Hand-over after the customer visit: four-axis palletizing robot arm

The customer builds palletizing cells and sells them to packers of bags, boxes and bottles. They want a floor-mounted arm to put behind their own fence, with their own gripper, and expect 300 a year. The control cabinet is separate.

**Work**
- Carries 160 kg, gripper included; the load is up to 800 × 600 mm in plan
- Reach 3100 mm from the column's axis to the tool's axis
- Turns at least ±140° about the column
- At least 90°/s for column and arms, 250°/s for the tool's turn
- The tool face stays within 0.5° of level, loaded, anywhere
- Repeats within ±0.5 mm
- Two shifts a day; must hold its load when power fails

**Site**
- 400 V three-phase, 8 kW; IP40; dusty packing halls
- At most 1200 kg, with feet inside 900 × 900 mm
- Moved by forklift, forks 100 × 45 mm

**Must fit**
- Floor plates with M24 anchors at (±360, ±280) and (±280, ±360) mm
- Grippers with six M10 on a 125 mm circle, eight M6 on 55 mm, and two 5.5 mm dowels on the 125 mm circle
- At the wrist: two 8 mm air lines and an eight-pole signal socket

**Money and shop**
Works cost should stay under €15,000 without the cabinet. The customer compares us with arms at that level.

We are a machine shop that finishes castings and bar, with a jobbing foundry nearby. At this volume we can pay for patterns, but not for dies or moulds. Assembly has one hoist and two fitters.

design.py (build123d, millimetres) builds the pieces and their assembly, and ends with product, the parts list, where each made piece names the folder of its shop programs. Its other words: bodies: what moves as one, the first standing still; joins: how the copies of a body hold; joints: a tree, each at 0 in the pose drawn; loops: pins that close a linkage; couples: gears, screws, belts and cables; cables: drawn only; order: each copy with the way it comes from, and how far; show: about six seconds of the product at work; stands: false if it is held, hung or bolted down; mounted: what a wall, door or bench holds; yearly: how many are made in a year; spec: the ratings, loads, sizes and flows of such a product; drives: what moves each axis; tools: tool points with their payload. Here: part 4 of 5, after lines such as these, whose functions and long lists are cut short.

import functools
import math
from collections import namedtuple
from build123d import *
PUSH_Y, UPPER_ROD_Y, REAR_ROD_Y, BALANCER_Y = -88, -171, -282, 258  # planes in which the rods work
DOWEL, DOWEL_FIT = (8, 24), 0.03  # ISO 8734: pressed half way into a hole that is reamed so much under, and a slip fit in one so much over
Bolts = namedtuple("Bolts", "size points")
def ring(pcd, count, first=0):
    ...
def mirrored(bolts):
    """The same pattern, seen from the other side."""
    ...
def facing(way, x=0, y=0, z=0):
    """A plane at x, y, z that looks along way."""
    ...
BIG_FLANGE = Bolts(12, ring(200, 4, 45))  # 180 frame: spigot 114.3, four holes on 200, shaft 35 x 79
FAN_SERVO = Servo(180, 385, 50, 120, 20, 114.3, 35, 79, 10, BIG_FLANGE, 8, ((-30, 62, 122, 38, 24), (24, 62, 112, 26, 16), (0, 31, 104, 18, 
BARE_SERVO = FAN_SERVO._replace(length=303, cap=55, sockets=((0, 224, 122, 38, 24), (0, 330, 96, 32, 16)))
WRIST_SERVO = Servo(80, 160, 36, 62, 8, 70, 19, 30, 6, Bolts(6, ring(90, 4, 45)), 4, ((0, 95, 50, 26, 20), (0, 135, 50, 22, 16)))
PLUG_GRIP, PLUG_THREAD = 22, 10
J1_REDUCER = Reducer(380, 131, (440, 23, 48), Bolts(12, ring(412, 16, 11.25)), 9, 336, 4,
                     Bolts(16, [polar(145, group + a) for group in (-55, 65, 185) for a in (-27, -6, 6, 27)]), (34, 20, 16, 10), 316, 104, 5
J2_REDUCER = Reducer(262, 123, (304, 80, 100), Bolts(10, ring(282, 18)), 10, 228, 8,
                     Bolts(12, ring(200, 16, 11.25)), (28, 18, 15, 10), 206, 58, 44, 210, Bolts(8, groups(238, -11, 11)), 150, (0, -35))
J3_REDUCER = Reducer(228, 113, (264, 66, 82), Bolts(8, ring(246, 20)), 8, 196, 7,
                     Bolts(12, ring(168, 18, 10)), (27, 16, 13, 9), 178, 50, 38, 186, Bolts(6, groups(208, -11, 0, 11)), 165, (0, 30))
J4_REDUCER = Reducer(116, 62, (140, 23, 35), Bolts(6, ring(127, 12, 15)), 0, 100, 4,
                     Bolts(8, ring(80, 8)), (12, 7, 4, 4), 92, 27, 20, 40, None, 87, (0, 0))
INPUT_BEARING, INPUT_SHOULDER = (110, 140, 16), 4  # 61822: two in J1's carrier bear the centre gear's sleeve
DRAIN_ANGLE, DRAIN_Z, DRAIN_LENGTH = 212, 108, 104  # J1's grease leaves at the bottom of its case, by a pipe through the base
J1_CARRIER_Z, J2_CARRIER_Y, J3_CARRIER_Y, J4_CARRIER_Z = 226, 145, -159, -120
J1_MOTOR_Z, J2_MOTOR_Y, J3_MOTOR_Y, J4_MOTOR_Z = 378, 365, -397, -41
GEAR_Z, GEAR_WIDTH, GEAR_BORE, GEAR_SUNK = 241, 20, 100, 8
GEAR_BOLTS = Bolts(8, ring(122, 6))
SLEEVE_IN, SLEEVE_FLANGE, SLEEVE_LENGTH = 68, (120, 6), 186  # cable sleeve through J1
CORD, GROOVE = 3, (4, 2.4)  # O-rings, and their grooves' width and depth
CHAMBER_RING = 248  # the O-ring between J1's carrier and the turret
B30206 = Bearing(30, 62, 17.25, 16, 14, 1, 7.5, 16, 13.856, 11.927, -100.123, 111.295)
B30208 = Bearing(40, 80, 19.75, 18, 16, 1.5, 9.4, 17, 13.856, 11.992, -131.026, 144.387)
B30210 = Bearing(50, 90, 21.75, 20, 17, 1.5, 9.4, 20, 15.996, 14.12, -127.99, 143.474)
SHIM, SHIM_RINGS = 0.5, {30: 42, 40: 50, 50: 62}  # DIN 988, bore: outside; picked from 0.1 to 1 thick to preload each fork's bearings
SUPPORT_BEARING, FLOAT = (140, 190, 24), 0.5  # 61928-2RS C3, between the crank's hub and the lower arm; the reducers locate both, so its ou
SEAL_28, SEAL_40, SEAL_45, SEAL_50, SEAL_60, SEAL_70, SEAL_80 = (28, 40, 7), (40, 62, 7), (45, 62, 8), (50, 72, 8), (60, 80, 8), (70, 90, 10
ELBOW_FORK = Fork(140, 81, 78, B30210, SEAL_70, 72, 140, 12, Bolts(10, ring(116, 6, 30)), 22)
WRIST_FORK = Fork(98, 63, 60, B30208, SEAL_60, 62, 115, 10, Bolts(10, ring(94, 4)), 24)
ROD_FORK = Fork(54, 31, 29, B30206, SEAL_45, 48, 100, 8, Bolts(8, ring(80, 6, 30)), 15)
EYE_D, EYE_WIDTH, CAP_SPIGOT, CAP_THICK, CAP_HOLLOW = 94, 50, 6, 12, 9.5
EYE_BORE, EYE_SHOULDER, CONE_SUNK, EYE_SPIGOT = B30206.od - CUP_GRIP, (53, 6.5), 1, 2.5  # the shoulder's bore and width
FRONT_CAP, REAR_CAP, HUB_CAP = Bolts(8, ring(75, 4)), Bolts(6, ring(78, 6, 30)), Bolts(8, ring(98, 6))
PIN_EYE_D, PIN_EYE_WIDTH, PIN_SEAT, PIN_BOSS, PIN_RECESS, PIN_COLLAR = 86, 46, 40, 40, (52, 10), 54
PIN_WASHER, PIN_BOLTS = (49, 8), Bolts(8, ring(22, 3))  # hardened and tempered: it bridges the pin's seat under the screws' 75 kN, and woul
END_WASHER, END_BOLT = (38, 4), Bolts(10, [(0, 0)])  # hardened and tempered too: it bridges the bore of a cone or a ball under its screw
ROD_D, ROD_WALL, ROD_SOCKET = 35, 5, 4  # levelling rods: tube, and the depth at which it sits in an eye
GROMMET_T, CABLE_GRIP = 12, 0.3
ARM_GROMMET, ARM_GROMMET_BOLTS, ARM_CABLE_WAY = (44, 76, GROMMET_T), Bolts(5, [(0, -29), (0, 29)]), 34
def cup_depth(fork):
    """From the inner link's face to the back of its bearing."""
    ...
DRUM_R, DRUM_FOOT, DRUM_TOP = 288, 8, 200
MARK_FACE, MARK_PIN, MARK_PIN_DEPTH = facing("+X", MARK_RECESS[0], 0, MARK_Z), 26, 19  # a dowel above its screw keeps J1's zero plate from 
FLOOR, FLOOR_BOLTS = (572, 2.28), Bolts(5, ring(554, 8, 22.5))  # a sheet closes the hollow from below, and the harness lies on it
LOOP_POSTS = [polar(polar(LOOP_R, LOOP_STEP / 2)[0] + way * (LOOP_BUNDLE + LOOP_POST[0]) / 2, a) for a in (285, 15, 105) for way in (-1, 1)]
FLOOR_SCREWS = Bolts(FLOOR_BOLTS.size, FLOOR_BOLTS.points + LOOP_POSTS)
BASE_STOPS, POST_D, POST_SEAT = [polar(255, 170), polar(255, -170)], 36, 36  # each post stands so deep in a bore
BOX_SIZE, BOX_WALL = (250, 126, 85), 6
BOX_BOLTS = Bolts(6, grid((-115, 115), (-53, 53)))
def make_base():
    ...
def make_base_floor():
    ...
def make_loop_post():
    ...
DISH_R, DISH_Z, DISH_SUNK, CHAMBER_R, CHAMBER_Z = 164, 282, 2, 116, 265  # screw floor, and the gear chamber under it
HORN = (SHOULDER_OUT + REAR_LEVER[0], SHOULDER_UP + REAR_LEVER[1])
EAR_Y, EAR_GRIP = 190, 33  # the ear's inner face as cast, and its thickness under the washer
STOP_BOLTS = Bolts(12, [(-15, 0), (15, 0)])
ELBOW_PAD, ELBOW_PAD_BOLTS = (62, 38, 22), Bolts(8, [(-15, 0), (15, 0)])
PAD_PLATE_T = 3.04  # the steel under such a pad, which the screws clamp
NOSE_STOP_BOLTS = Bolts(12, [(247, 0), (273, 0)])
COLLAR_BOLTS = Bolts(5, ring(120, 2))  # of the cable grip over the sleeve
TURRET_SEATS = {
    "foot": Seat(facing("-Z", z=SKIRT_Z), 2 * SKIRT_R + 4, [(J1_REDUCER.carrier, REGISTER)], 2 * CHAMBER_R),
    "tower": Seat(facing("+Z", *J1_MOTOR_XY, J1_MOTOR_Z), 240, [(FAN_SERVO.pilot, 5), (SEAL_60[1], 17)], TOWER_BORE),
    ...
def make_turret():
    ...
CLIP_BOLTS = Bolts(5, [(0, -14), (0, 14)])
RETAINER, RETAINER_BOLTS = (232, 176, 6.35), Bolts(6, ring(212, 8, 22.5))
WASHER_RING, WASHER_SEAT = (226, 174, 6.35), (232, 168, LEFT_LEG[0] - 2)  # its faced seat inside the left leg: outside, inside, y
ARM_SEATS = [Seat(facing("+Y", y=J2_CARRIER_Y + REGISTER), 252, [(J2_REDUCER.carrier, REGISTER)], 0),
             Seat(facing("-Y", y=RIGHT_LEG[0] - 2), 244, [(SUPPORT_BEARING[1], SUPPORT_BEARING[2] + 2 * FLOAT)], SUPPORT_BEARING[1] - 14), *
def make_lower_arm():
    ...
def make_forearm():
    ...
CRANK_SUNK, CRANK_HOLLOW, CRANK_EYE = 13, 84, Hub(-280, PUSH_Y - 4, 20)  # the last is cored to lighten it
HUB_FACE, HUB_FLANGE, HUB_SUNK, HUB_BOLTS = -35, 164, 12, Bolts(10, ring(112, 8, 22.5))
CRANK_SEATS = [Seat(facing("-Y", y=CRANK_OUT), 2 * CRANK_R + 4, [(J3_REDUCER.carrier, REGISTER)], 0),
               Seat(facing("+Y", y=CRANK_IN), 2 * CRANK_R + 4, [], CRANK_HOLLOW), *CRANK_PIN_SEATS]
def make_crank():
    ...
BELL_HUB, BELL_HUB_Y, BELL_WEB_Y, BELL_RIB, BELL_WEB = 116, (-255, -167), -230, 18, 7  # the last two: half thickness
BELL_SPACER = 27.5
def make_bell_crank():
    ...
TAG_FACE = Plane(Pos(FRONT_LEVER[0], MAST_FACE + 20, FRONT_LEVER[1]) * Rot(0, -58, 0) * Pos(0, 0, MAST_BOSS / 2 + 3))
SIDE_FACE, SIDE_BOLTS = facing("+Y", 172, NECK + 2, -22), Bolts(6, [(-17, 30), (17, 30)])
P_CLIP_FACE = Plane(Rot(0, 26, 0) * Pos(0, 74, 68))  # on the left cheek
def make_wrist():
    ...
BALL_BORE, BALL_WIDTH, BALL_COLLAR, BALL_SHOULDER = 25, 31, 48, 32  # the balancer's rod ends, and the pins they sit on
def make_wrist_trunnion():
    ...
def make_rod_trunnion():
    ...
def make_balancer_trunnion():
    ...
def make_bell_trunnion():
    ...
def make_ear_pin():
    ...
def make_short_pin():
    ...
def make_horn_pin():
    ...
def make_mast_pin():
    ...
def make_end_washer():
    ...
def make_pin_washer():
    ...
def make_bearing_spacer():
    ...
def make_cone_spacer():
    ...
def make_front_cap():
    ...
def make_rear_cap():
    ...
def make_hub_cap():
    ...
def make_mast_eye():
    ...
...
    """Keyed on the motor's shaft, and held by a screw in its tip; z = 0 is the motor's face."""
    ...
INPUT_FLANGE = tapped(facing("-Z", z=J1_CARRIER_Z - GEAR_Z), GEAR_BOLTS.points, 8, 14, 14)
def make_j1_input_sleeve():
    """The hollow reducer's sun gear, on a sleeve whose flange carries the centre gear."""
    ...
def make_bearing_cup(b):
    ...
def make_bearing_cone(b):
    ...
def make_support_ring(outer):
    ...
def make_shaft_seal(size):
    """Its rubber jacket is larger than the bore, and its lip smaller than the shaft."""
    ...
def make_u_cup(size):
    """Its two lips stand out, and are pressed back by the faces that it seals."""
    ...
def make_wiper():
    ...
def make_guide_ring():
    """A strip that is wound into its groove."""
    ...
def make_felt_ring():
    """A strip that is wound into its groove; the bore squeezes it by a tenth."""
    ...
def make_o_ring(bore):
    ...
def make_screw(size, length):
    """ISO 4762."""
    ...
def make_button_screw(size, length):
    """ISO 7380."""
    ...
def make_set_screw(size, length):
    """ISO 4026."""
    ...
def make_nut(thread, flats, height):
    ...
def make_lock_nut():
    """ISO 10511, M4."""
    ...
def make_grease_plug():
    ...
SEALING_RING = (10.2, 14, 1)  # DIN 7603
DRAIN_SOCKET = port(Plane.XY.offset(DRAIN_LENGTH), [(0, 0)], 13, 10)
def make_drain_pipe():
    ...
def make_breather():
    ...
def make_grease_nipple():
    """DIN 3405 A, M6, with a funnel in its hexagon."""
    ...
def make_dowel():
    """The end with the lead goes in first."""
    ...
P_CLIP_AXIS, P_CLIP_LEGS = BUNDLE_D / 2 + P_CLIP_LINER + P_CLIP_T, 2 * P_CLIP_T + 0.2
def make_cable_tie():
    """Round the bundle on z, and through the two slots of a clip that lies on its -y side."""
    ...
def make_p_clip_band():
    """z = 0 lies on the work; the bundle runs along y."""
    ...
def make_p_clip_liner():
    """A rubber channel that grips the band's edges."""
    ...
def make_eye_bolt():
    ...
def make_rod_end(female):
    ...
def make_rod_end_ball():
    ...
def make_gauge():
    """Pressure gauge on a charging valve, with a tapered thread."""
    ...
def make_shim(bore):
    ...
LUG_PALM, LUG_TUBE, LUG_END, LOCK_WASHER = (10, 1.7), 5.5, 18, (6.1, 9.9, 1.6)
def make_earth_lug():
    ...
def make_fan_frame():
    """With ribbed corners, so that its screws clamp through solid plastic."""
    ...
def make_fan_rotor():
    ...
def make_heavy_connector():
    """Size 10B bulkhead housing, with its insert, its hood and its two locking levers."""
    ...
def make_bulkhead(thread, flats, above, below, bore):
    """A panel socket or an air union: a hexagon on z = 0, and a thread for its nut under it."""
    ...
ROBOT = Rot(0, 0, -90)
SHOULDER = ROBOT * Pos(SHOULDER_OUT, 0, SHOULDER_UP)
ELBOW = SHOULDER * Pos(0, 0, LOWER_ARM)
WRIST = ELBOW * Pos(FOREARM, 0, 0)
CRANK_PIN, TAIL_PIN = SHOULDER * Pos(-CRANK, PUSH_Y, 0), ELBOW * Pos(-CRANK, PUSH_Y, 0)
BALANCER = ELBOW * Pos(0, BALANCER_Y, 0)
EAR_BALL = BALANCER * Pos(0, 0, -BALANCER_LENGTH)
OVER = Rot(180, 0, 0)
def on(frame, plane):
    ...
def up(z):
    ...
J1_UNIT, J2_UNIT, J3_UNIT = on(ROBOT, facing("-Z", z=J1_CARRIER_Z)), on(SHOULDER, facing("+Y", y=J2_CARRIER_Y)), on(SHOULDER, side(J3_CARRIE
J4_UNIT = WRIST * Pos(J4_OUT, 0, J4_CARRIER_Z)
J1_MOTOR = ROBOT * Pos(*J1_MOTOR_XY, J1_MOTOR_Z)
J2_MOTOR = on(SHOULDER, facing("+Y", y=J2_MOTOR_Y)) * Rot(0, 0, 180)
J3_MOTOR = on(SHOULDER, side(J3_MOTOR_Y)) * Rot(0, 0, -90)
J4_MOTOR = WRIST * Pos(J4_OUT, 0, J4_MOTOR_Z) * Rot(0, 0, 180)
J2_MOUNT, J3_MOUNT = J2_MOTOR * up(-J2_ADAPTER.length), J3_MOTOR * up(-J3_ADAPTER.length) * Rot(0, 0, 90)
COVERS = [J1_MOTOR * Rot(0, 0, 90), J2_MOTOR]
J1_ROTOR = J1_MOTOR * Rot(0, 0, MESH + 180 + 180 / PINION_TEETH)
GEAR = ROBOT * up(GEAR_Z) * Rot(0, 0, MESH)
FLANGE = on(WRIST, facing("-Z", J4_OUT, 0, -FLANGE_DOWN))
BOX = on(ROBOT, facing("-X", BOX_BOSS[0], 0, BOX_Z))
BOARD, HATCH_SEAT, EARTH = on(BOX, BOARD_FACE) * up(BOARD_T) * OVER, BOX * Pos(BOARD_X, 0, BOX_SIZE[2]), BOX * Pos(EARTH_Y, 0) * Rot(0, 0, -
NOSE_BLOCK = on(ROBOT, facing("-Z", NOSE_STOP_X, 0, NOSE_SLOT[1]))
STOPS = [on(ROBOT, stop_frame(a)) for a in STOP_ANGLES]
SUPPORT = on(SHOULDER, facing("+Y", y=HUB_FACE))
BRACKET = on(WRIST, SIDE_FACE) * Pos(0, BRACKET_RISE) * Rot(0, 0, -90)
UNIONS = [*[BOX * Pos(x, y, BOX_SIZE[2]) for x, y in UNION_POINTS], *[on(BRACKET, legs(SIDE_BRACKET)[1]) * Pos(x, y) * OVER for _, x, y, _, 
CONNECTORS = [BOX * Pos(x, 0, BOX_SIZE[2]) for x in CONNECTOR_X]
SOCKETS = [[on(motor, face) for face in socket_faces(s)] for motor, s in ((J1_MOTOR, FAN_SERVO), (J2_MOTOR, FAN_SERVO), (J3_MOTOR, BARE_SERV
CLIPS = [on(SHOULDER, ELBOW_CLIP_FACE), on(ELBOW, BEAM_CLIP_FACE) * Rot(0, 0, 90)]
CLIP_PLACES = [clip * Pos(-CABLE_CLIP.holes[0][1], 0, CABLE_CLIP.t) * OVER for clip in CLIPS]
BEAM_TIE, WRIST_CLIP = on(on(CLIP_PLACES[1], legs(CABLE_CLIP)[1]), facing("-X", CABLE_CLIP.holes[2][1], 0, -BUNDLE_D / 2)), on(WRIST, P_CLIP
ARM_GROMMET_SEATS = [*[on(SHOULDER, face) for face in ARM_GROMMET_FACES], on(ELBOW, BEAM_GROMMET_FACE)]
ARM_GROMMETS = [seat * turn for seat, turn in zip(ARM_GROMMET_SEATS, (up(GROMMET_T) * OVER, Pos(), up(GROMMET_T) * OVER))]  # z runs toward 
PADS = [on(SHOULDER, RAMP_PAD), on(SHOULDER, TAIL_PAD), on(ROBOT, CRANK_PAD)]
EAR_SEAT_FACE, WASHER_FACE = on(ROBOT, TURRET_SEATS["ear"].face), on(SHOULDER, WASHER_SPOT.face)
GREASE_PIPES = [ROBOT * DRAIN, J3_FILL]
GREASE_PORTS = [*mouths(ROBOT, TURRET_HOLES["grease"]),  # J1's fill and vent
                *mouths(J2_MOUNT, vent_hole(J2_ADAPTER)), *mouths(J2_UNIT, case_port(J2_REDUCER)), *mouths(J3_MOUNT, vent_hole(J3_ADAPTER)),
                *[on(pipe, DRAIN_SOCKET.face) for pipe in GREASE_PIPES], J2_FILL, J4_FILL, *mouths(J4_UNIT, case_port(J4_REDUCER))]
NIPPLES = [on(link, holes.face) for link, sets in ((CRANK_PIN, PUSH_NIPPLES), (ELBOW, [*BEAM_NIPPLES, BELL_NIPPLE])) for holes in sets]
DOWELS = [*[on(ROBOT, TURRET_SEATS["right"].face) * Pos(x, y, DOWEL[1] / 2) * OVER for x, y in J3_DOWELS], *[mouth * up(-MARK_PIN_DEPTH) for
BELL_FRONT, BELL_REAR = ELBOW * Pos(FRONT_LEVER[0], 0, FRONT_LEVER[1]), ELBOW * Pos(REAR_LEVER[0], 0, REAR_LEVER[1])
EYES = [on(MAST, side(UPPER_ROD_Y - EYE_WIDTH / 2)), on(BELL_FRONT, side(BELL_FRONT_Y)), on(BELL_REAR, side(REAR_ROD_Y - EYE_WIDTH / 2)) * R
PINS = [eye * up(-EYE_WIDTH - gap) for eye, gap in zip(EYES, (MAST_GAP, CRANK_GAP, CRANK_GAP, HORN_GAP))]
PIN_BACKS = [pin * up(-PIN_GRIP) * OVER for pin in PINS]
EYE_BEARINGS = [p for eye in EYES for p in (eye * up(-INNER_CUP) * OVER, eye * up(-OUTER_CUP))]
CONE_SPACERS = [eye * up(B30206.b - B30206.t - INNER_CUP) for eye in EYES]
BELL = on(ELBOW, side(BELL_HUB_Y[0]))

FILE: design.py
BELL_BEARINGS = [BELL * up(-CAP_SPIGOT - 2 * B30208.t - BELL_SPACER), BELL * up(-CAP_SPIGOT) * OVER]
PIN_WASHERS = [*PIN_BACKS, BELL * up(-CAP_SPIGOT - B30208.t + B30208.b), EAR_SEAT_FACE * up(-EAR_GRIP) * OVER]
END_WASHERS = [*[eye * up(-CONE_SUNK) for eye in EYES], *[on(ball, facing("+Y", y=BALL_WIDTH / 2)) for ball in (BALANCER, EAR_BALL)]]
TIP_SCREWS = {"J1": PINION_END + TIP_SUNK, **{name: reducer_levels(r)[2] - 1 - z for name, r, z in (("J2", J2_REDUCER, J2_MOTOR_Y - J2_CARRIER_Y), ("J3", J3_REDUCER, J3_CARRIER_Y - J3_MOTOR_Y), ("J4", J4_REDUCER, J4_MOTOR_Z - J4_CARRIER_Z))}}


def both_sides(*centres):
    """Left, then right, of each fork's centre, looking out."""
    return [on(centre, facing(way)) for centre in centres for way in ("+Y", "-Y")]


ELBOW_SIDES, WRIST_SIDES, ROD_SIDES = both_sides(ELBOW), both_sides(WRIST), both_sides(CRANK_PIN, TAIL_PIN)
FORK_BEARINGS = {name: [s * up(fork.hub - cup_depth(fork)) for s in sides] for name, fork, sides in (("elbow", ELBOW_FORK, ELBOW_SIDES), ("wrist", WRIST_FORK, WRIST_SIDES), ("rod", ROD_FORK, ROD_SIDES))}

# Each screw's size and length, by what it does. Socket heads are class 12.9; all but those of earth, board, hatch, floor and fans go in with medium threadlocker.
SCREWS = {
    "J1 case screw": (12, 40), "J1 carrier screw": (16, 80), "Sleeve screw": (6, 12), "Gear screw": (8, 25), "J1 tip screw": (8, 70), "Motor screw": (12, 40),
    "J2 case screw": (10, 35), "J2 carrier screw": (12, 70), "J2 adapter screw": (8, 60), "J2 tip screw": (8, 65),
    "J3 case screw": (8, 30), "J3 carrier screw": (12, 45), "J3 adapter screw": (6, 30), "J3 tip screw": (8, 90), "Hub screw": (10, 90), "Retainer screw": (6, 20),
    "J4 case screw": (6, 25), "Flange screw": (8, 20), "J4 motor screw": (6, 20), "J4 tip screw": (4, 20),
    "Elbow screw": (10, 30), "Wrist screw": (10, 30), "Trunnion screw": (8, 20), "Pin screw": (8, 20), "End screw": (10, 20), "Front cap screw": (8, 25), "Rear cap screw": (6, 25), "Hub cap screw": (8, 25),
    "Post screw": (POST_BOLT, 70), "Nose stop screw": (12, 55), "Shoulder stop screw": (12, 55), "Pad screw": (8, 16), "Zero plate screw": (8, 16), "Bracket screw": (6, 12),
    "Box screw": (6, 100), "Connector screw": (4, 10), "Board screw": (3, 8), "Earth screw": (6, 12), "Grommet screw": (5, 25),
}
BUTTON_SCREWS = {"Cover screw": (5, 10), "Fan screw": (4, 45), "Hatch screw": (4, 8), "Clip screw": (5, 10), "Arm grommet screw": (5, 20), "Floor screw": (5, 16), "Cone screw": (10, 20)}


def each(places, piece):
    return [place * piece for place in places]


def screws(name, frames, bolts, z):
    """A screw at each point of bolts, its head on z, in each of frames."""
    screw = make_screw(*SCREWS[name]) if name in SCREWS else make_button_screw(*BUTTON_SCREWS[name])
    return [frame * Pos(x, y, z) * screw for frame in frames for x, y in bolts.points]


if __name__ == "__main__":
    fan_motors, centre = [J1_MOTOR, J2_MOTOR], Bolts(0, [(0, 0)])
    covers = [cover * Rot(0, 0, a) for cover in COVERS for a in (0, 180)]
    fans = [cover * up(COVER_END_Z - FAN_DEPTH) for cover in COVERS]
    eye_seats = [on(cover, facing("+Y", COVER_EYE[0], COVER_HALF, COVER_EYE[1])) for cover in covers]
    posts = [ROBOT * Pos(x, y, DRUM_TOP) for x, y in BASE_STOPS]
    tag = on(WRIST, TAG_FACE) * Rot(0, 0, 90)

    def servo_bearings(motors, s):
        return each([m * up(z) for m in motors for z in (8 * s.frame / 180, servo_levels(s)[3])], make_servo_bearing(s))

    def main_bearings(unit, r):
        return each([unit * up(z) for z in (r.levels[0], reducer_levels(r)[1])], make_main_bearing(r))

    def discs(unit, r):
        return each([unit * place for place in disc_places(r)], make_cycloid_disc(r))

    def cranks(unit, r):
        return each([unit * Pos(x, y) for x, y in ring(2 * r.crank, 3)], make_crankshaft(r))

    def fork_seals(sides, fork):
        return each([s * up(fork.hub - 0.5 - fork.seal[2]) for s in sides], make_shaft_seal(fork.seal))

    def fork_shims(sides, fork):
        return each([s * up(fork.hub - fork.seal[2] - 1) for s in sides], make_shim(fork.bearing.bore))

    assembly = Compound(children=[
        # base and its connector box
        ROBOT * make_base(),  # Base-1
        *each(posts, make_base_stop()),  # Base stop
        *screws("Post screw", posts, centre, POST_HEIGHT - POST_SUNK),  # Post screw
        on(ROBOT, MARK_FACE) * Rot(0, 0, 90) * Pos(-ZERO_PLATE.holes[0][1], 0) * make_zero_plate(),  # Zero plate-1
        *screws("Zero plate screw", [on(ROBOT, MARK_FACE)], centre, ZERO_PLATE.t),  # Zero plate screw
        ROBOT * up(DRUM_FOOT - FLOOR[1]) * make_base_floor(),  # Base floor-1
        *each([ROBOT * Pos(x, y, DRUM_FOOT) for x, y in LOOP_POSTS], make_loop_post()),  # Loop post
        *screws("Floor screw", [on(ROBOT, facing("-Z", z=DRUM_FOOT))], mirrored(FLOOR_SCREWS), FLOOR[1]),  # Floor screw
        BOX * make_connector_box(),  # Connector box-1
        *screws("Box screw", [BOX], BOX_BOLTS, BOX_SIZE[2]),  # Box screw
        CONNECTORS[0] * make_heavy_connector(),  # Power connector-1
        CONNECTORS[1] * make_heavy_connector(),  # Signal connector-1
        *screws("Connector screw", CONNECTORS, CONNECTOR_BOLTS, 4),  # Connector screw
        BOARD * make_battery_board(),  # Battery board-1
        *screws("Board screw", [on(BOX, BOARD_FACE)], BOARD_BOLTS, BOARD_T),  # Board screw
        HATCH_SEAT * make_battery_hatch(),  # Battery hatch-1
        *screws("Hatch screw", [HATCH_SEAT], HATCH_BOLTS, HATCH[2]),  # Hatch screw
        BOX * make_base_grommet(),  # Base grommet-1
        EARTH * make_earth_lug(),  # Earth lug-1
        EARTH * up(LUG_PALM[1]) * tube(LOCK_WASHER[1], (LOCK_WASHER[1] - LOCK_WASHER[0]) / 2, LOCK_WASHER[2]),  # Earth washer-1
        *screws("Earth screw", [EARTH], centre, LUG_PALM[1] + LOCK_WASHER[2]),  # Earth screw
        *each(UNIONS, make_bulkhead(14, 17, 16, 18, 8)),  # Air union
        *each([u * up(-t) * OVER for u, t in zip(UNIONS, (BOX_WALL, BOX_WALL, SIDE_BRACKET.t, SIDE_BRACKET.t))], make_nut(14, 17, 4)),  # Union nut
        # J1
        J1_UNIT * make_reducer_case(J1_REDUCER),  # J1 reducer case-1
        *main_bearings(J1_UNIT, J1_REDUCER),  # J1 main bearing
        J1_UNIT * make_reducer_carrier(J1_REDUCER),  # J1 carrier-1
        *discs(J1_UNIT, J1_REDUCER),  # J1 cycloid disc
        *cranks(J1_UNIT, J1_REDUCER),  # J1 crankshaft
        *each([J1_UNIT * up(z) for z in input_bearing_levels()], ball_bearing(*INPUT_BEARING, 0.02)),  # J1 input bearing
        *each(GREASE_PIPES, make_drain_pipe()),  # Drain pipe
        GEAR * up(J1_CARRIER_Z - GEAR_Z) * OVER * make_j1_input_sleeve(),  # J1 input gear-1
        GEAR * make_centre_gear(),  # Centre gear-1
        *screws("Gear screw", [GEAR], GEAR_BOLTS, GEAR_WIDTH - GEAR_SUNK - 0.5),  # Gear screw
        *screws("J1 case screw", [J1_UNIT * OVER], J1_REDUCER.bolts, -J1_REDUCER.flange[1] - J1_REDUCER.sunk),  # J1 case screw
        J1_UNIT * up(J1_REDUCER.length) * OVER * make_cable_sleeve(),  # Cable sleeve-1
        *screws("Sleeve screw", [J1_UNIT], J1_REDUCER.end, J1_REDUCER.length + SLEEVE_FLANGE[1]),  # Sleeve screw
        *each([J1_UNIT * up(J1_REDUCER.length - SLEEVE_RING_Z), BALANCER * up(GLAND_RING_Z)], make_o_ring(75)),  # O-ring 75
        ROBOT * make_turret(),  # Turret-1
        ROBOT * up(J1_CARRIER_Z + GROOVE[1] / 2) * make_o_ring(CHAMBER_RING),  # O-ring 248-1
        ROBOT * up(DISH_Z) * make_turret_grommet(),  # Turret grommet-1
        ROBOT * up(DISH_Z + GROMMET_T) * make_grommet_ring(),  # Grommet ring-1
        *screws("Grommet screw", [ROBOT], COLLAR_BOLTS, DISH_Z + GROMMET_T + GROMMET_RING[2]),  # Grommet screw
        *screws("J1 carrier screw", [ROBOT], mirrored(J1_REDUCER.out), DISH_Z - DISH_SUNK),  # J1 carrier screw
        on(ROBOT, TURRET_SEATS["sleeve"].face) * up(-SEAL_80[2] - 0.5) * make_shaft_seal(SEAL_80),  # Sleeve seal-1
        *each([m * up(-9) * OVER for m in (J1_MOTOR, J2_MOTOR, J3_MOTOR)], make_shaft_seal(SEAL_60)),  # Input seal
        *each(GREASE_PORTS, tube(SEALING_RING[1], (SEALING_RING[1] - SEALING_RING[0]) / 2, SEALING_RING[2])),  # Sealing ring
        *each([p * up(SEALING_RING[2]) for p in GREASE_PORTS], make_grease_plug()),  # Grease plug
        *each(DOWELS, make_dowel()),  # Dowel
        J1_ROTOR * make_j1_pinion(),  # J1 pinion-1
        *screws("J1 tip screw", [J1_ROTOR * OVER], centre, -TIP_SCREWS["J1"]),  # J1 tip screw
        NOSE_BLOCK * make_nose_stop(),  # Nose stop-1
        *screws("Nose stop screw", [NOSE_BLOCK], NOSE_STOP_HOLES, NOSE_STOP[2] - NOSE_SUNK),  # Nose stop screw
        *each([on(NOSE_BLOCK, facing(way, 0, s * NOSE_STOP[1] / 2, NOSE_STOP[2] - NOSE_PAD[1] / 2)) for way, s in (("+Y", 1), ("-Y", -1))], make_nose_pad()),  # Nose pad
        # the two fan-cooled motors, of J1 and J2, and their covers
        *each(fan_motors, make_servo_housing(FAN_SERVO)),  # Fan servo housing
        *each(fan_motors, make_servo_stator(FAN_SERVO)),  # Fan servo stator
        *each([J1_ROTOR, J2_MOTOR], make_servo_rotor(FAN_SERVO)),  # Fan servo rotor
        *servo_bearings(fan_motors, FAN_SERVO),  # Fan servo bearing
        *each(fan_motors, make_servo_brake(FAN_SERVO)),  # Fan servo brake
        *each(fan_motors, make_servo_encoder(FAN_SERVO)),  # Fan servo encoder
        *screws("Motor screw", [*fan_motors, J3_MOTOR], BIG_FLANGE, FAN_SERVO.flange),  # Motor screw
        *each([s[0] for s in SOCKETS[:3]], make_plug(24)),  # Power plug
        *each([s[1] for s in SOCKETS], make_plug(16)),  # Small plug
        SOCKETS[3][0] * make_plug(20),  # Wrist power plug-1
        *each([s[2] for s in SOCKETS[:2]], make_plug(12)),  # Fan plug
        *each([on(c, Plane((COVER_HALF, 0, COVER_MIDDLE), (0, 1, 0), (-1, 0, 0))) for c in covers], make_cover_half()),  # Cover half
        *each([c * up(COVER_END_Z) for c in COVERS], make_cover_end()),  # Cover end

        *screws("Cover screw", [on(c, facing("+X")) for c in covers], Bolts(5, COVER_SCREWS), COVER_HALF),  # Cover screw
        *each(fans, make_fan_frame()),  # Fan frame
        *each(fans, make_fan_rotor()),  # Fan rotor
        *screws("Fan screw", COVERS, FAN_BOLTS, COVER_TO),  # Fan screw
        *each([fan * Pos(x, y) * OVER for fan in fans for x, y in FAN_BOLTS.points], make_lock_nut()),  # Fan nut
        eye_seats[2] * Rot(0, 0, -90) * Pos(-CABLE_PLATE.holes[0][1], -CABLE_PLATE.holes[0][2]) * make_cable_plate(),  # Cable plate-1
        *each([seat * up(t) * Rot(0, 0, turn) for seat, t, turn in zip(eye_seats, (0, 0, CABLE_PLATE.t, 0), (0, 0, 90, -45))], make_eye_bolt()),  # Eye bolt
        # J2
        J2_UNIT * make_reducer_case(J2_REDUCER),  # J2 reducer case-1
        *main_bearings(J2_UNIT, J2_REDUCER),  # J2 main bearing
        J2_UNIT * make_reducer_carrier(J2_REDUCER),  # J2 carrier-1
        *discs(J2_UNIT, J2_REDUCER),  # J2 cycloid disc
        *cranks(J2_UNIT, J2_REDUCER),  # J2 crankshaft
        J2_MOTOR * make_input_gear(J2_REDUCER, FAN_SERVO, J2_MOTOR_Y - J2_CARRIER_Y),  # J2 input gear-1
        *screws("J2 tip screw", [J2_MOTOR * OVER], centre, -TIP_SCREWS["J2"]),  # J2 tip screw
        *screws("J2 case screw", [J2_UNIT], J2_REDUCER.bolts, J2_REDUCER.flange[2] - J2_REDUCER.sunk),  # J2 case screw
        J2_MOUNT * make_j2_adapter(),  # J2 adapter-1
        J2_MOUNT * up(-ADAPTER_SPIGOT / 2) * make_o_ring(205),  # O-ring 205-1
        *screws("J2 adapter screw", [J2_MOUNT], J2_REDUCER.end, J2_ADAPTER.disc - J2_ADAPTER.sunk),  # J2 adapter screw
        SHOULDER * make_lower_arm(),  # Lower arm-1
        WASHER_FACE * make_washer_ring(),  # Washer ring-1
        *screws("J2 carrier screw", [WASHER_FACE], J2_REDUCER.out, WASHER_RING[2]),  # J2 carrier screw
        *each(STOPS, make_shoulder_stop()),  # Shoulder stop
        *screws("Shoulder stop screw", STOPS, STOP_BOLTS, SHOULDER_STOP[2] - STOP_SUNK),  # Shoulder stop screw
        *each([on(s, facing("+Y", 0, SHOULDER_STOP[1] / 2, SHOULDER_STOP[2] / 2)) for s in STOPS], make_shoulder_pad()),  # Shoulder pad
        *each(PADS, make_pad_plate()),  # Pad plate
        *each([p * up(PAD_PLATE_T) for p in PADS], make_elbow_pad()),  # Elbow pad
        *screws("Pad screw", PADS, ELBOW_PAD_BOLTS, PAD_PLATE_T),  # Pad screw
        # J3
        J3_UNIT * make_reducer_case(J3_REDUCER),  # J3 reducer case-1
        *main_bearings(J3_UNIT, J3_REDUCER),  # J3 main bearing
        J3_UNIT * make_reducer_carrier(J3_REDUCER),  # J3 carrier-1
        *discs(J3_UNIT, J3_REDUCER),  # J3 cycloid disc
        *cranks(J3_UNIT, J3_REDUCER),  # J3 crankshaft
        J3_MOTOR * make_input_gear(J3_REDUCER, BARE_SERVO, J3_CARRIER_Y - J3_MOTOR_Y),  # J3 input gear-1
        *screws("J3 tip screw", [J3_MOTOR * OVER], centre, -TIP_SCREWS["J3"]),  # J3 tip screw
        *screws("J3 case screw", [J3_UNIT], J3_REDUCER.bolts, J3_REDUCER.flange[2] - J3_REDUCER.sunk),  # J3 case screw
        J3_MOUNT * make_j3_adapter(),  # J3 adapter-1
        J3_MOUNT * up(-ADAPTER_SPIGOT / 2) * make_o_ring(181),  # O-ring 181-1
        *screws("J3 adapter screw", [J3_MOUNT], J3_REDUCER.end, J3_ADAPTER.disc - J3_ADAPTER.sunk),  # J3 adapter screw
        J3_MOTOR * make_servo_housing(BARE_SERVO),  # Bare servo housing-1
        J3_MOTOR * make_servo_stator(BARE_SERVO),  # Bare servo stator-1
        J3_MOTOR * make_servo_rotor(BARE_SERVO),  # Bare servo rotor-1
        *servo_bearings([J3_MOTOR], BARE_SERVO),  # Bare servo bearing
        J3_MOTOR * make_servo_brake(BARE_SERVO),  # Bare servo brake-1
        J3_MOTOR * make_servo_encoder(BARE_SERVO),  # Bare servo encoder-1
        SHOULDER * make_crank(),  # Crank-1
        *screws("J3 carrier screw", [on(SHOULDER, CRANK_SEATS[1].face)], J3_REDUCER.out, -CRANK_SUNK),  # J3 carrier screw
        SUPPORT * make_support_hub(),  # Support hub-1
        *screws("Hub screw", [SUPPORT], HUB_BOLTS, -HUB_SUNK),  # Hub screw
        on(SHOULDER, ARM_SEATS[1].face) * up(-FLOAT - SUPPORT_BEARING[2]) * make_support_ring(True),  # Support bearing outer ring-1
        on(SHOULDER, ARM_SEATS[1].face) * up(-FLOAT - SUPPORT_BEARING[2]) * make_support_ring(False),  # Support bearing inner ring-1
        on(SHOULDER, ARM_SEATS[1].face) * make_bearing_retainer(),  # Bearing retainer-1
        *screws("Retainer screw", [on(SHOULDER, ARM_SEATS[1].face)], RETAINER_BOLTS, RETAINER[2]),  # Retainer screw
        # forearm and push rod
        ELBOW * make_forearm(),  # Forearm-1
        *each(FORK_BEARINGS["elbow"], make_bearing_cup(B30210)),  # Elbow cup
        *each(FORK_BEARINGS["elbow"], make_bearing_cone(B30210)),  # Elbow cone
        *fork_seals(ELBOW_SIDES, ELBOW_FORK),  # Elbow seal
        *fork_shims(ELBOW_SIDES, ELBOW_FORK),  # Shim 50
        ELBOW_SIDES[0] * up(ELBOW_FORK.outer) * make_balancer_trunnion(),  # Balancer trunnion-1
        ELBOW_SIDES[1] * up(ELBOW_FORK.outer) * make_bell_trunnion(),  # Bell trunnion-1
        *screws("Elbow screw", ELBOW_SIDES, ELBOW_FORK.bolts, ELBOW_FORK.outer + ELBOW_FORK.thick),  # Elbow screw
        CRANK_PIN * make_push_rod(),  # Push rod-1
        *each(NIPPLES, make_grease_nipple()),  # Grease nipple
        *each([*FORK_BEARINGS["rod"], *EYE_BEARINGS], make_bearing_cup(B30206)),  # Rod cup
        *each([*FORK_BEARINGS["rod"], *EYE_BEARINGS], make_bearing_cone(B30206)),  # Rod cone
        *fork_seals(ROD_SIDES, ROD_FORK),  # Push rod seal
        *fork_shims(ROD_SIDES, ROD_FORK),  # Shim 30
        *each([s * up(ROD_FORK.outer) for s in ROD_SIDES], make_rod_trunnion()),  # Rod trunnion
        *screws("Trunnion screw", ROD_SIDES, ROD_FORK.bolts, ROD_FORK.outer + ROD_FORK.thick),  # Trunnion screw
        *each(CLIP_PLACES, make_cable_clip()),  # Cable clip
        *screws("Clip screw", CLIPS, CLIP_BOLTS, CABLE_CLIP.t),  # Clip screw
        BEAM_TIE * make_cable_tie(),  # Cable tie-1
        *each(ARM_GROMMETS, make_arm_grommet()),  # Arm grommet
        *screws("Arm grommet screw", ARM_GROMMET_SEATS, ARM_GROMMET_BOLTS, GROMMET_T),  # Arm grommet screw
        # wrist and J4
        WRIST * make_wrist(),  # Wrist-1
        *each([*FORK_BEARINGS["wrist"], *BELL_BEARINGS], make_bearing_cup(B30208)),  # Wrist cup
        *each([*FORK_BEARINGS["wrist"], *BELL_BEARINGS], make_bearing_cone(B30208)),  # Wrist cone
        *fork_seals(WRIST_SIDES, WRIST_FORK),  # Wrist seal
        *fork_shims(WRIST_SIDES, WRIST_FORK),  # Shim 40
        *each([s * up(WRIST_FORK.outer) for s in WRIST_SIDES], make_wrist_trunnion()),  # Wrist trunnion
        *screws("Wrist screw", WRIST_SIDES, WRIST_FORK.bolts, WRIST_FORK.outer + WRIST_FORK.thick),  # Wrist screw
        J4_UNIT * make_reducer_case(J4_REDUCER),  # J4 reducer case-1
        *main_bearings(J4_UNIT, J4_REDUCER),  # J4 main bearing
        J4_UNIT * make_reducer_carrier(J4_REDUCER),  # J4 carrier-1
        *discs(J4_UNIT, J4_REDUCER),  # J4 cycloid disc
        *cranks(J4_UNIT, J4_REDUCER),  # J4 crankshaft
        J4_UNIT * up(J4_REDUCER.length - 0.5) * OVER * make_shaft_seal(SEAL_28),  # J4 input seal-1
        J4_MOTOR * make_input_gear(J4_REDUCER, WRIST_SERVO, J4_MOTOR_Z - J4_CARRIER_Z),  # J4 input gear-1
        *screws("J4 tip screw", [J4_MOTOR * OVER], centre, -TIP_SCREWS["J4"]),  # J4 tip screw
        *screws("J4 case screw", [J4_UNIT * OVER], J4_REDUCER.bolts, -J4_REDUCER.flange[1]),  # J4 case screw
        FLANGE * make_tool_flange(),  # Tool flange-1
        FLANGE * make_wrist_drum(),  # Wrist drum-1
        *screws("Flange screw", [FLANGE], J4_REDUCER.out, -FLANGE_SUNK),  # Flange screw
        J4_MOTOR * make_servo_housing(WRIST_SERVO),  # Wrist servo housing-1
        J4_MOTOR * make_servo_stator(WRIST_SERVO),  # Wrist servo stator-1
        J4_MOTOR * make_servo_rotor(WRIST_SERVO),  # Wrist servo rotor-1
        *servo_bearings([J4_MOTOR], WRIST_SERVO),  # Wrist servo bearing
        J4_MOTOR * make_servo_brake(WRIST_SERVO),  # Wrist servo brake-1
        J4_MOTOR * make_servo_encoder(WRIST_SERVO),  # Wrist servo encoder-1
        *screws("J4 motor screw", [J4_MOTOR], WRIST_SERVO.bolts, WRIST_SERVO.flange),  # J4 motor screw
        tag * Pos(-MAST_TAG.holes[0][1], 0) * make_mast_tag(),  # Mast tag-1
        *screws("Clip screw", [tag], Bolts(5, [(0, y) for _, _, y, _, _ in MAST_TAG.holes[:2]]), MAST_TAG.t),  # Clip screw
        WRIST_CLIP * make_p_clip_band(),  # P-clip band-1
        WRIST_CLIP * make_p_clip_liner(),  # P-clip liner-1
        *screws("Clip screw", [on(WRIST, P_CLIP_FACE)], centre, P_CLIP_LEGS),  # Clip screw
        BRACKET * make_side_bracket(),  # Side bracket-1
        *screws("Bracket screw", [on(WRIST, SIDE_FACE)], SIDE_BOLTS, SIDE_BRACKET.t),  # Bracket screw
        on(WRIST, SIDE_FACE) * up(SIDE_BRACKET.t) * make_bulkhead(16, 19, 9, 15, 0),  # Tool socket-1
        on(WRIST, SIDE_FACE) * OVER * make_nut(16, 19, 3),  # Socket nut-1
        # levelling linkage
        ELBOW * make_bell_crank(),  # Bell crank-1
        BELL_BEARINGS[0] * up(B30208.t) * make_bearing_spacer(),  # Bearing spacer-1
        BELL * up(BELL_HUB_Y[0] - BELL_HUB_Y[1] + 1 + SEAL_50[2]) * OVER * make_shaft_seal(SEAL_50),  # Bell crank seal-1
        BELL * make_hub_cap(),  # Hub cap-1
        *screws("Hub cap screw", [BELL], HUB_CAP, CAP_THICK),  # Hub cap screw
        on(BELL_FRONT, facing("+X", PIN_EYE_D / 2 - ROD_SOCKET, UPPER_ROD_Y)) * make_upper_rod(),  # Upper rod-1
        ROBOT * Pos(HORN[0], REAR_ROD_Y, HORN[1] + PIN_EYE_D / 2 - ROD_SOCKET) * make_rear_rod(),  # Rear rod-1
        EYES[0] * make_mast_eye(),  # Mast eye-1
        EYES[2] * make_top_eye(),  # Top eye-1
        *each([PINS[1] * up(-PIN_EYE_WIDTH) * Rot(0, 180, 0), PINS[3] * up(-PIN_EYE_WIDTH) * OVER * Rot(0, 0, -90)], make_pin_eye()),  # Pin eye
        PINS[0] * make_mast_pin(),  # Mast pin-1
        *each(PINS[1:3], make_short_pin()),  # Short pin
        PINS[3] * make_horn_pin(),  # Horn pin-1
        *each(PIN_WASHERS, make_pin_washer()),  # Pin washer
        *screws("Pin screw", PIN_WASHERS, PIN_BOLTS, PIN_WASHER[1]),  # Pin screw
        *each([eye * up(0.5 - EYE_WIDTH) for eye in EYES], make_shaft_seal(SEAL_40)),  # Eye seal
        *each(CONE_SPACERS, make_cone_spacer()),  # Cone spacer
        *each(END_WASHERS, make_end_washer()),  # End washer
        *screws("Cone screw", END_WASHERS[:4], END_BOLT, END_WASHER[1]),  # Cone screw
        *screws("End screw", END_WASHERS[4:], END_BOLT, END_WASHER[1]),  # End screw
        *each(EYES[:2], make_front_cap()),  # Front cap
        *screws("Front cap screw", EYES[:2], FRONT_CAP, CAP_THICK),  # Front cap screw
        *each(EYES[2:], make_rear_cap()),  # Rear cap
        *screws("Rear cap screw", EYES[2:], REAR_CAP, CAP_THICK),  # Rear cap screw
        # balancer
        BALANCER * make_balancer_barrel(),  # Balancer barrel-1
        BALANCER * make_balancer_head(),  # Balancer head-1
        BALANCER * make_balancer_gland(),  # Balancer gland-1
        BALANCER * Pos(*HEAD_HOLES[1].points[0], HEAD_TOP) * make_breather(),  # Breather-1
        BALANCER * up(SEAL_FLOOR) * make_u_cup(ROD_SEAL),  # Rod seal-1
        BALANCER * up(TIP_END) * make_wiper(),  # Rod wiper-1
        *each([BALANCER * up(SEAL_FLOOR - ROD_BUSH[2]), BALANCER * up(TIP_END + WIPER[2])], tube(ROD_BUSH[1], (ROD_BUSH[1] - ROD_BUSH[0]) / 2, ROD_BUSH[2])),  # Rod bush
        on(BALANCER, GAUGE_PORT.face) * make_gauge_boss(),  # Gauge boss-1
        on(BALANCER, GAUGE_PORT.face) * up(BOSS_HEIGHT) * make_gauge(),  # Charging gauge-1
        BALANCER * make_piston(),  # Piston-1
        *each([BALANCER * up(z) * OVER for z in PISTON_SEALS_Z], make_u_cup(PISTON_SEAL)),  # Piston seal
        BALANCER * up(FELT_Z) * OVER * make_felt_ring(),  # Felt ring-1
        on(BALANCER, PISTON_LOCK.face) * up((STUD - STEM_D) / 2 + SET_SCREW[1]) * make_set_screw(*SET_SCREW),  # Piston screw-1
        *each([BALANCER * up(z - 0.1) * OVER for z in GUIDE_RINGS_Z], make_guide_ring()),  # Guide ring
        BALANCER * make_piston_rod(),  # Piston rod-1
        BALANCER * make_rod_end(False),  # Upper rod end-1
        BALANCER * make_rod_end_ball(),  # Upper ball-1
        BALANCER * up(HEAD_TOP) * make_nut(STUD, NUT_FLATS, THIN_NUT),  # Upper lock nut-1
        EAR_BALL * OVER * make_rod_end(True),  # Lower rod end-1
        EAR_BALL * make_rod_end_ball(),  # Lower ball-1
        EAR_BALL * up(ROD_END_LENGTH) * make_nut(STUD, NUT_FLATS, NUT_THICK),  # Lower lock nut-1
        EAR_SEAT_FACE * make_ear_pin(),  # Ear pin-1
    ])


# ---------------------------------------------------------------- pieces
RED, BLACK, OXIDE, STEEL, AMBER = "#e01b1b paint", "#202022 paint", "blackened steel", "ground steel", "#c9801e plastic"
IRON, ALLOY, CARBON, SHEET, STRUCTURAL = "ductile iron", "alloy steel 42CrMo4", "steel C45", "steel DC01", "structural steel S355"  # the iron is EN-GJS-500-7, which yields at 320 MPa
MADE = {
    IRON: {"Base": BLACK, "Turret": RED, "Lower arm": RED, "Forearm": RED, "Wrist": RED, "Crank": BLACK, "Bell crank": BLACK, "Push rod": BLACK},
    "cast iron": {"J2 adapter": BLACK, "J3 adapter": BLACK},
    ALLOY: {**dict.fromkeys(("Wrist trunnion", "Rod trunnion", "Balancer trunnion", "Bell trunnion", "Short pin", "Horn pin", "Mast pin", "Pin washer", "End washer"), OXIDE), "Ear pin": "zinc steel", "Piston rod": "chrome"},
    CARBON: {**dict.fromkeys(("Bearing spacer", "Cone spacer", "Front cap", "Rear cap", "Hub cap", "Cable sleeve", "Base stop", "Nose stop", "Shoulder stop", "Balancer gland"), OXIDE),
           "Support hub": RED, "Tool flange": "zinc steel"},
    STRUCTURAL: {**dict.fromkeys(("Upper rod", "Rear rod", "Mast eye", "Top eye", "Pin eye", "Balancer barrel", "Balancer head", "Gauge boss"), BLACK), "Wrist drum": OXIDE},
    "case-hardening steel 16MnCr5": {"J1 pinion": STEEL, "Centre gear": STEEL},
    "wear steel 450 HB": {"Washer ring": OXIDE},
    "mild steel S235": {"Bearing retainer": OXIDE, "Zero plate": BLACK, "Grommet ring": OXIDE, "Pad plate": OXIDE},
    SHEET: {**dict.fromkeys(("Cover half", "Cover end", "Cable plate", "Cable clip", "Side bracket", "Battery hatch", "Base floor"), BLACK), "Mast tag": "#8a5420 paint"},
    "aluminium A356": {"Connector box": BLACK},
    "aluminium 6061-T6": {"Piston": "aluminium"},
    "TPU": {**dict.fromkeys(("Nose pad", "Shoulder pad", "Elbow pad"), AMBER), **dict.fromkeys(("Base grommet", "Turret grommet", "Arm grommet"), "black plastic")},
    "acetal (POM)": {"Loop post": "black plastic"},
    "FR4": {"Battery board": "green plastic"},
}


def threads(*sets):
    """The tapped holes of a bought unit."""
    return [{"male": False, "d": h.size, "pitch": h.pitch, "from": list(h.face.from_local_coords((x, y, 0))), "to": list(h.face.from_local_coords((x, y, -h.thread)))} for h in sets for x, y in h.points]


def thread(male, d, pitch, z0, z1):
    return {"male": male, "d": d, "pitch": pitch, "from": [0, 0, z0], "to": [0, 0, z1]}


def bought(name, material, finish, grams, *tapped_threads):
    return {"bought": name, "material": material, "finish": finish, "grams": grams, **({"threads": list(tapped_threads)} if tapped_threads else {})}


def servo_pieces(prefix, name, s, grams):
    parts = (("housing", "aluminium", BLACK, threads(*cover_holes(s), *socket_holes(s))), ("stator", "electrical steel and copper", "copper", []), ("rotor", "steel and magnets", STEEL, threads(tip_hole(s))),
             ("bearing", "bearing steel", STEEL, []), ("brake", "steel", "zinc steel", []), ("encoder", "plastic", "green plastic", []))
    return {f"{prefix} servo {part}": bought(name, material, finish, g, *holes) for (part, material, finish, holes), g in zip(parts, grams)}


def reducer_pieces(prefix, name, r, grams):
    hollow = r == J1_REDUCER
    parts = (("reducer case", threads(*end_holes(r), case_port(r))), ("main bearing", []), ("carrier", threads(out_holes(r), *fill_ports(r))), ("cycloid disc", []), ("crankshaft", []), ("input gear", threads(*[INPUT_FLANGE] * hollow)), ("input bearing", []))
    return {f"{prefix} {part}": bought(name, "alloy steel", STEEL, g, *holes) for (part, holes), g in zip(parts, grams)}


def bearing_pieces(prefix, number, b, grams):
    name = f"taper roller bearing {number}, {b.bore} x {b.od} x {b.t}"
    return {f"{prefix} {part}": bought(name, "bearing steel 100Cr6", STEEL, g) for part, g in zip(("cup", "cone"), grams)}


def seal_piece(size, grams, rubber="nbr"):
    return bought("rotary shaft seal {} x {} x {}, type A, {}".format(*size, rubber), "rubber", "black rubber", grams)


FAN_NAME, SUPPORT_NAME = "axial fan with brushless motor, 120 x 120 x 38, 24 V 7 W, 185 m3/h, ribbed frame", "deep groove ball bearing 61928-2RS C3, {} x {} x {}, greased for life".format(*SUPPORT_BEARING)
UPPER_END, LOWER_END = "rod end M24 x 2, male, right-hand, bore 25, 68 kN", "female rod end M24 x 2, right-hand, bore 25, 68 kN"
PIECES = {
    **{name: {"folder": name.lower().replace(" ", "_"), "material": material, "finish": finish} for material, names in MADE.items() for name, finish in names.items()},
    **{name: {"bought": f"ISO4762 M{d}x{length}", "finish": "zinc steel"} for name, (d, length) in SCREWS.items()},
    **{name: {"bought": f"ISO7380 M{d}x{length}", "finish": OXIDE} for name, (d, length) in BUTTON_SCREWS.items()},
    **servo_pieces("Fan", "AC servo motor 180 frame, 400 V 5.5 kW, 35 N m rated, 96 N m peak, 1500 rpm rated, 3000 at most, with 24 V 72 N m brake, absolute encoder and thermal sensor", FAN_SERVO, (10500, 15500, 9500, 370, 4200, 250)),
    **servo_pieces("Bare", "AC servo motor 180 frame, 400 V 4.4 kW, 28 N m rated, 71 N m peak, 1500 rpm rated, 3000 at most, with 24 V 72 N m brake, absolute encoder and thermal sensor", BARE_SERVO, (8000, 10000, 6800, 370, 4200, 250)),
    **servo_pieces("Wrist", "AC servo motor 80 frame, 400 V 1 kW, 3.2 N m rated, 9.6 N m peak, 3000 rpm rated, 5000 at most, with 24 V 3.2 N m brake, absolute encoder and thermal sensor", WRIST_SERVO, (950, 1300, 750, 24, 450, 60)),
    **reducer_pieces("J1", "hollow cycloidal reducer size 320C, 35 to 1, 3140 N m rated, 7840 N m peak", J1_REDUCER, (23000, 2200, 33000, 4500, 1900, 4000, 500)),
    **reducer_pieces("J2", "compact cycloidal reducer, 304 across, 150 to 1, 4000 N m rated, 10000 N m peak", J2_REDUCER, (11500, 1200, 17500, 2900, 900, 1500)),
    **reducer_pieces("J3", "compact cycloidal reducer, 264 across, 165 to 1, 2400 N m rated, 6000 N m peak", J3_REDUCER, (7600, 800, 12000, 1900, 600, 1500)),
    **reducer_pieces("J4", "compact cycloidal reducer, 140 across, with crossed roller main bearings, 87 to 1, 268 N m rated, 670 N m peak, 1160 N m tilting moment, 17000 N thrust", J4_REDUCER, (1900, 85, 1650, 160, 70, 100)),
    **bearing_pieces("Elbow", 30210, B30210, (178, 362)), **bearing_pieces("Wrist", 30208, B30208, (139, 281)), **bearing_pieces("Rod", 30206, B30206, (76, 154)),

    "Support bearing outer ring": bought(SUPPORT_NAME, "bearing steel 100Cr6", STEEL, 720), "Support bearing inner ring": bought(SUPPORT_NAME, "bearing steel 100Cr6", STEEL, 880),
    "Sleeve seal": seal_piece(SEAL_80, 60), "Input seal": seal_piece(SEAL_60, 38, "fkm"), "Elbow seal": seal_piece(SEAL_70, 54), "Wrist seal": seal_piece(SEAL_60, 38),
    "Push rod seal": seal_piece(SEAL_45, 25), "Bell crank seal": seal_piece(SEAL_50, 36), "Eye seal": seal_piece(SEAL_40, 26), "J4 input seal": seal_piece(SEAL_28, 9, "fkm"),
    **{f"O-ring {bore}": {"bought": f"ORING {bore}x{CORD}"} for bore in (75, 181, 205, CHAMBER_RING)},
    **{f"Shim {bore}": bought(f"shim ring {bore} x {od} x {SHIM}, steel, DIN 988", "steel", STEEL, round(0.0062 * SHIM * (od**2 - bore**2), 1)) for bore, od in SHIM_RINGS.items()},
    "Fan nut": {"bought": "ISO10511 M4"}, "Piston screw": {"bought": "ISO4026 M{}x{}".format(*SET_SCREW)},
    "Earth lug": bought("bare ring terminal 6 mm2, M6", "copper", "tin", 3),
    "Earth washer": bought("spring lock washer M6, DIN 7980, square section, {} x {} x {}".format(*LOCK_WASHER), "spring steel", "zinc steel", 0.6),
    "Rod seal": bought("gas-tight rod seal {} x {} x {}, polyurethane u-cup, 400 bar".format(*ROD_SEAL), "TPU", "blue plastic", 4),
    "Piston seal": bought("gas-tight piston seal {} x {} x {}, polyurethane u-cup, 400 bar".format(*PISTON_SEAL), "TPU", "blue plastic", 9),
    "Guide ring": {**bought("piston guide strip 10 x 1.5, PTFE with bronze, for an 80 bore", "PTFE", "brown plastic", 11), "flexible": True},
    "Felt ring": bought("felt strip {1} x {2}, DIN 5419, soaked in oil".format(*FELT), "felt", "grey felt", 3),
    "Rod wiper": bought("rod wiper {} x {} x {} / {}, metal-cased, nbr".format(*WIPER), "rubber", "black rubber", 9),
    "Breather": bought("sintered bronze breather filter M10 x 1, 40 micron", "brass", "bronze", 8, thread(True, 10, 1, -7, 0)),
    "Rod bush": bought("wrapped composite bush 30 x 34 x 30", "steel, bronze and PTFE", "bronze", 45),
    "Upper rod end": bought(UPPER_END, "steel", OXIDE, 481, thread(True, STUD, 2, -ROD_END_LENGTH, ROD_END_THREAD[0] - ROD_END_LENGTH)), "Upper ball": bought(UPPER_END, "bearing steel", OXIDE, 169),
    "Lower rod end": bought(LOWER_END, "steel", "zinc steel", 581, thread(False, STUD, 2, -ROD_END_LENGTH, ROD_END_THREAD[1] - ROD_END_LENGTH)), "Lower ball": bought(LOWER_END, "bearing steel", "chrome", 169),
    "Upper lock nut": {"bought": "ISO4035 M24x2", "finish": OXIDE}, "Lower lock nut": {"bought": "ISO4032 M24x2"},
    "Charging gauge": bought("nitrogen charging valve with 0 to 100 bar gauge, M10 x 1 taper", "brass", BLACK, 220, thread(True, 10, 1, -10, 0)),
    "Grease plug": bought("screw plug DIN908 M10x1, steel, hexagon socket 5", "mild steel S235", OXIDE, 7, thread(True, 10, 1, -8, 0)),
    "Sealing ring": bought("flat sealing ring DIN 7603 10 x 14 x 1, copper, for M10", "copper", "copper", 0.64),
    "Drain pipe": bought(f"hexagon extension pipe, M10 x 1 taper to M10 x 1, {DRAIN_LENGTH} long", "steel", "zinc steel", 120, thread(True, 10, 1, -8, 0), *threads(DRAIN_SOCKET)),
    "Grease nipple": bought("flush grease nipple DIN 3405 A M6", "steel", "zinc steel", 2, thread(True, 6, 1, -6, 0)),
    "Dowel": bought("hardened dowel pin {} m6 x {}, steel, ISO 8734".format(*DOWEL), "hardened steel, 60 HRC", STEEL, 9.47),
    "Cable tie": {**bought("cable tie 3.6 x 140, nylon, 180 N", "PA6", "black plastic", 0.7), "flexible": True},
    **{f"P-clip {part}": {**bought("P-clip 22 mm, band 12 wide, rubber-lined steel, M5", *rest), "flexible": True} for part, *rest in (("band", "zinc steel", "zinc steel", 8.2), ("liner", "rubber", "black rubber", 2.3))},
    "Eye bolt": bought("eye bolt DIN580 M8, 140 kg, steel C15E", "forged steel C15E", OXIDE, 47, thread(True, 8, 1.25, -13, 0)),
    "Fan frame": bought(FAN_NAME, "pbt, glass-filled", "black plastic", 180), "Fan rotor": bought(FAN_NAME, "pbt, glass-filled", "dark grey plastic", 124),
    "Power plug": bought("keyed circular motor plug, 630 V 44 A, 4 + 4 pins", "zinc", BLACK, 110, thread(True, 24, 1, -PLUG_THREAD, 0)),
    "Wrist power plug": bought("keyed circular motor plug, 630 V 14 A, 4 + 2 pins", "zinc", BLACK, 70, thread(True, 20, 1, -PLUG_THREAD, 0)),
    "Small plug": bought("keyed circular encoder plug, 60 V 3 A, 9 pins", "zinc", BLACK, 45, thread(True, 16, 1, -PLUG_THREAD, 0)),
    "Fan plug": bought("keyed circular plug M12, 60 V 4 A, 2 pins", "zinc", BLACK, 25, thread(True, 12, 1, -PLUG_THREAD, 0)),
    "Power connector": bought("heavy-duty connector size 10B with hood, three 4-pole modules, 830 V, 12 x 40 A and earth", "aluminium", BLACK, 420),
    "Signal connector": bought("heavy-duty connector size 10B with hood, three 25-pole modules, 50 V, 75 x 4 A", "aluminium", BLACK, 380),
    "Tool socket": bought("tool signal socket, 8 poles, keyed, M16 x 1.5 shell, 30 V 2 A", "brass", "#1f6b45 plastic", 21, thread(True, 16, 1.5, -15, 0)),
    "Socket nut": bought("hex lock nut M16x1.5, 19 across flats", "brass", "nickel", 3, thread(False, 16, 1.5, 0, 3)),
    "Air union": bought("bulkhead push-in union M14 x 1, 8 mm tube, 10 bar", "brass", "nickel", 30, thread(True, 14, 1, -18, 0)),
    "Union nut": bought("hex lock nut M14x1, 17 across flats", "brass", "nickel", 3, thread(False, 14, 1, 0, 4)),
}

# ---------------------------------------------------------------- what moves together
def one(*names):
    return [f"{name}-1" for name in names]


def nos(name, *numbers):
    return [f"{name}-{n}" for n in numbers]


def kit(name, bolts, *which):
    """The screws of a pattern; which counts from 1 where the pattern is there more than once."""
    count = len(bolts.points)
    return [f"{name}-{(k - 1) * count + n + 1}" for k in which or (1,) for n in range(count)]


def stator_side(prefix, k=1):
    return [f"{prefix} servo {part}-{k}" for part in ("housing", "stator", "brake", "encoder")] + nos(f"{prefix} servo bearing", 2 * k - 1, 2 * k)


def case_side(axis):
    return one(f"{axis} reducer case") + nos(f"{axis} main bearing", 1, 2)


def carrier_side(axis):
    # Discs and crankshafts also orbit and spin on the carrier
    return one(f"{axis} carrier") + nos(f"{axis} cycloid disc", 1, 2) + nos(f"{axis} crankshaft", 1, 2, 3)


def plugs(*which):
    return nos("Sealing ring", *which) + nos("Grease plug", *which)


EYE_PINS = ["Mast pin-1", "Short pin-1", "Short pin-2", "Horn pin-1"]
EYE_CAPS = [("Front cap-1", kit("Front cap screw", FRONT_CAP, 1)), ("Front cap-2", kit("Front cap screw", FRONT_CAP, 2)),
            ("Rear cap-1", kit("Rear cap screw", REAR_CAP, 1)), ("Rear cap-2", kit("Rear cap screw", REAR_CAP, 2))]
COVER_BOLTS = Bolts(5, COVER_SCREWS)


def pin_side(k):
    """What turns with the pin of the k-th overhung pivot."""
    return [EYE_PINS[k - 1], *nos("Rod cone", 2 * k + 3, 2 * k + 4), f"Cone spacer-{k}", f"Pin washer-{k}", *kit("Pin screw", PIN_BOLTS, k), f"End washer-{k}", f"Cone screw-{k}"]


def eye_side(k):
    return [*nos("Rod cup", 2 * k + 3, 2 * k + 4), f"Eye seal-{k}", EYE_CAPS[k - 1][0], *EYE_CAPS[k - 1][1]]


BODIES = {
    "base": one("Base"),
    "turret": [*one("Turret", "Sleeve seal", "Nose stop", "Cable plate", "J2 adapter", "J3 adapter", "O-ring 205", "O-ring 181", "Ear pin", "Lower ball"), *carrier_side("J1"), *case_side("J2"), *case_side("J3"),
               *stator_side("Fan", 1), *stator_side("Fan", 2), *stator_side("Bare"), *eye_side(4), *nos("Input seal", 1, 2, 3), *nos("J1 input bearing", 1, 2), *nos("Nose pad", 1, 2),
               *plugs(1, 2, 3, 4, 5, 6), *nos("Dowel", 1, 2), *nos("Fan plug", 1, 2), "Pad plate-3", "Elbow pad-3", *kit("Pad screw", ELBOW_PAD_BOLTS, 3),
               *nos("Power plug", 1, 2, 3), *nos("Small plug", 1, 2, 3), *nos("Cover half", 1, 2, 3, 4), *nos("Cover end", 1, 2), *nos("Fan frame", 1, 2), *nos("Eye bolt", 1, 2, 3, 4),
               *nos("Shoulder stop", 1, 2), *nos("Shoulder pad", 1, 2), "End washer-6", "End screw-2", "Pin washer-6", *kit("Pin screw", PIN_BOLTS, 6),
               *kit("J1 carrier screw", J1_REDUCER.out), *kit("Nose stop screw", NOSE_STOP_BOLTS), *kit("Motor screw", BIG_FLANGE, 1, 2, 3), *kit("Cover screw", COVER_BOLTS, 1, 2, 3, 4),
               *kit("Fan screw", FAN_BOLTS, 1, 2), *kit("J2 case screw", J2_REDUCER.bolts), *kit("J2 adapter screw", J2_REDUCER.end), *kit("J3 case screw", J3_REDUCER.bolts),
               *kit("J3 adapter screw", J3_REDUCER.end), *kit("Shoulder stop screw", STOP_BOLTS, 1, 2), *kit("Fan nut", FAN_BOLTS, 1, 2),
               *one("O-ring 248", "Grommet ring", "Turret grommet"), *kit("Grommet screw", COLLAR_BOLTS)],
    "lower arm": [*one("Lower arm", "Washer ring", "Support bearing outer ring", "Bearing retainer", "Balancer trunnion", "Bell trunnion", "Cable clip", "Bearing spacer", "Upper ball"), *carrier_side("J2"), *plugs(9),
                  *nos("Elbow cone", 1, 2), *nos("Shim 50", 1, 2), *nos("Wrist cone", 3, 4), "Pin washer-5", "End washer-5", "End screw-1", *kit("Pin screw", PIN_BOLTS, 5), *kit("J2 carrier screw", J2_REDUCER.out),
                  *kit("Pad screw", ELBOW_PAD_BOLTS, 1, 2), *kit("Retainer screw", RETAINER_BOLTS), *kit("Elbow screw", ELBOW_FORK.bolts, 1, 2), *kit("Clip screw", CLIP_BOLTS, 1),
                  *nos("Pad plate", 1, 2), *nos("Elbow pad", 1, 2), *nos("Arm grommet", 1, 2), *kit("Arm grommet screw", ARM_GROMMET_BOLTS, 1, 2)],
    "crank": [*one("Crank", "Support hub", "Support bearing inner ring"), *carrier_side("J3"), *nos("Rod trunnion", 1, 2), *nos("Rod cone", 1, 2), *nos("Shim 30", 1, 2), *kit("J3 carrier screw", J3_REDUCER.out),
              *kit("Hub screw", HUB_BOLTS), *kit("Trunnion screw", ROD_FORK.bolts, 1, 2), "Drain pipe-2", *plugs(8)],
    "push rod": [*one("Push rod"), *nos("Grease nipple", 1, 2), *nos("Rod cup", 1, 2, 3, 4), *nos("Push rod seal", 1, 2, 3, 4)],
    "forearm": [*one("Forearm"), *nos("Elbow cup", 1, 2), *nos("Elbow seal", 1, 2), *nos("Wrist cup", 1, 2), *nos("Wrist seal", 1, 2), *nos("Rod trunnion", 3, 4), *nos("Rod cone", 3, 4), *nos("Shim 30", 3, 4), "Cable clip-2",
                *kit("Trunnion screw", ROD_FORK.bolts, 3, 4), *kit("Clip screw", CLIP_BOLTS, 2), "Cable tie-1", *nos("Grease nipple", 3, 4), "Arm grommet-3", *kit("Arm grommet screw", ARM_GROMMET_BOLTS, 3)],
    "wrist": [*one("Wrist", "Mast tag", "Side bracket", "Tool socket", "Socket nut", "J4 input seal", "P-clip band", "P-clip liner"), *case_side("J4"), *stator_side("Wrist"), *pin_side(1), *nos("Wrist cone", 1, 2), *nos("Shim 40", 1, 2), *nos("Wrist trunnion", 1, 2),
              "Small plug-4", "Wrist power plug-1", "Clip screw-7", *nos("Air union", 3, 4), *nos("Union nut", 3, 4), *kit("Wrist screw", WRIST_FORK.bolts, 1, 2), *kit("J4 case screw", J4_REDUCER.bolts),
              *kit("J4 motor screw", WRIST_SERVO.bolts), *kit("Clip screw", CLIP_BOLTS, 3), *kit("Bracket screw", SIDE_BOLTS), *plugs(11)],
    "flange": [*one("Tool flange", "Wrist drum"), *carrier_side("J4"), *kit("Flange screw", J4_REDUCER.out), *plugs(10)],
    "bell crank": [*one("Bell crank", "Bell crank seal", "Hub cap"), "Grease nipple-5", *nos("Wrist cup", 3, 4), *eye_side(2), *pin_side(3), *kit("Hub cap screw", HUB_CAP)],
    "upper rod": [*one("Upper rod", "Mast eye", "Pin eye"), *eye_side(1), *pin_side(2)],
    "rear rod": [*one("Rear rod", "Top eye"), "Pin eye-2", *eye_side(3), *pin_side(4)],
    "balancer barrel": [*one("Balancer barrel", "Balancer head", "Balancer gland", "Rod seal", "Rod wiper", "Breather", "Gauge boss", "Charging gauge", "Upper rod end", "Upper lock nut"), *nos("Rod bush", 1, 2), "O-ring 75-2"],
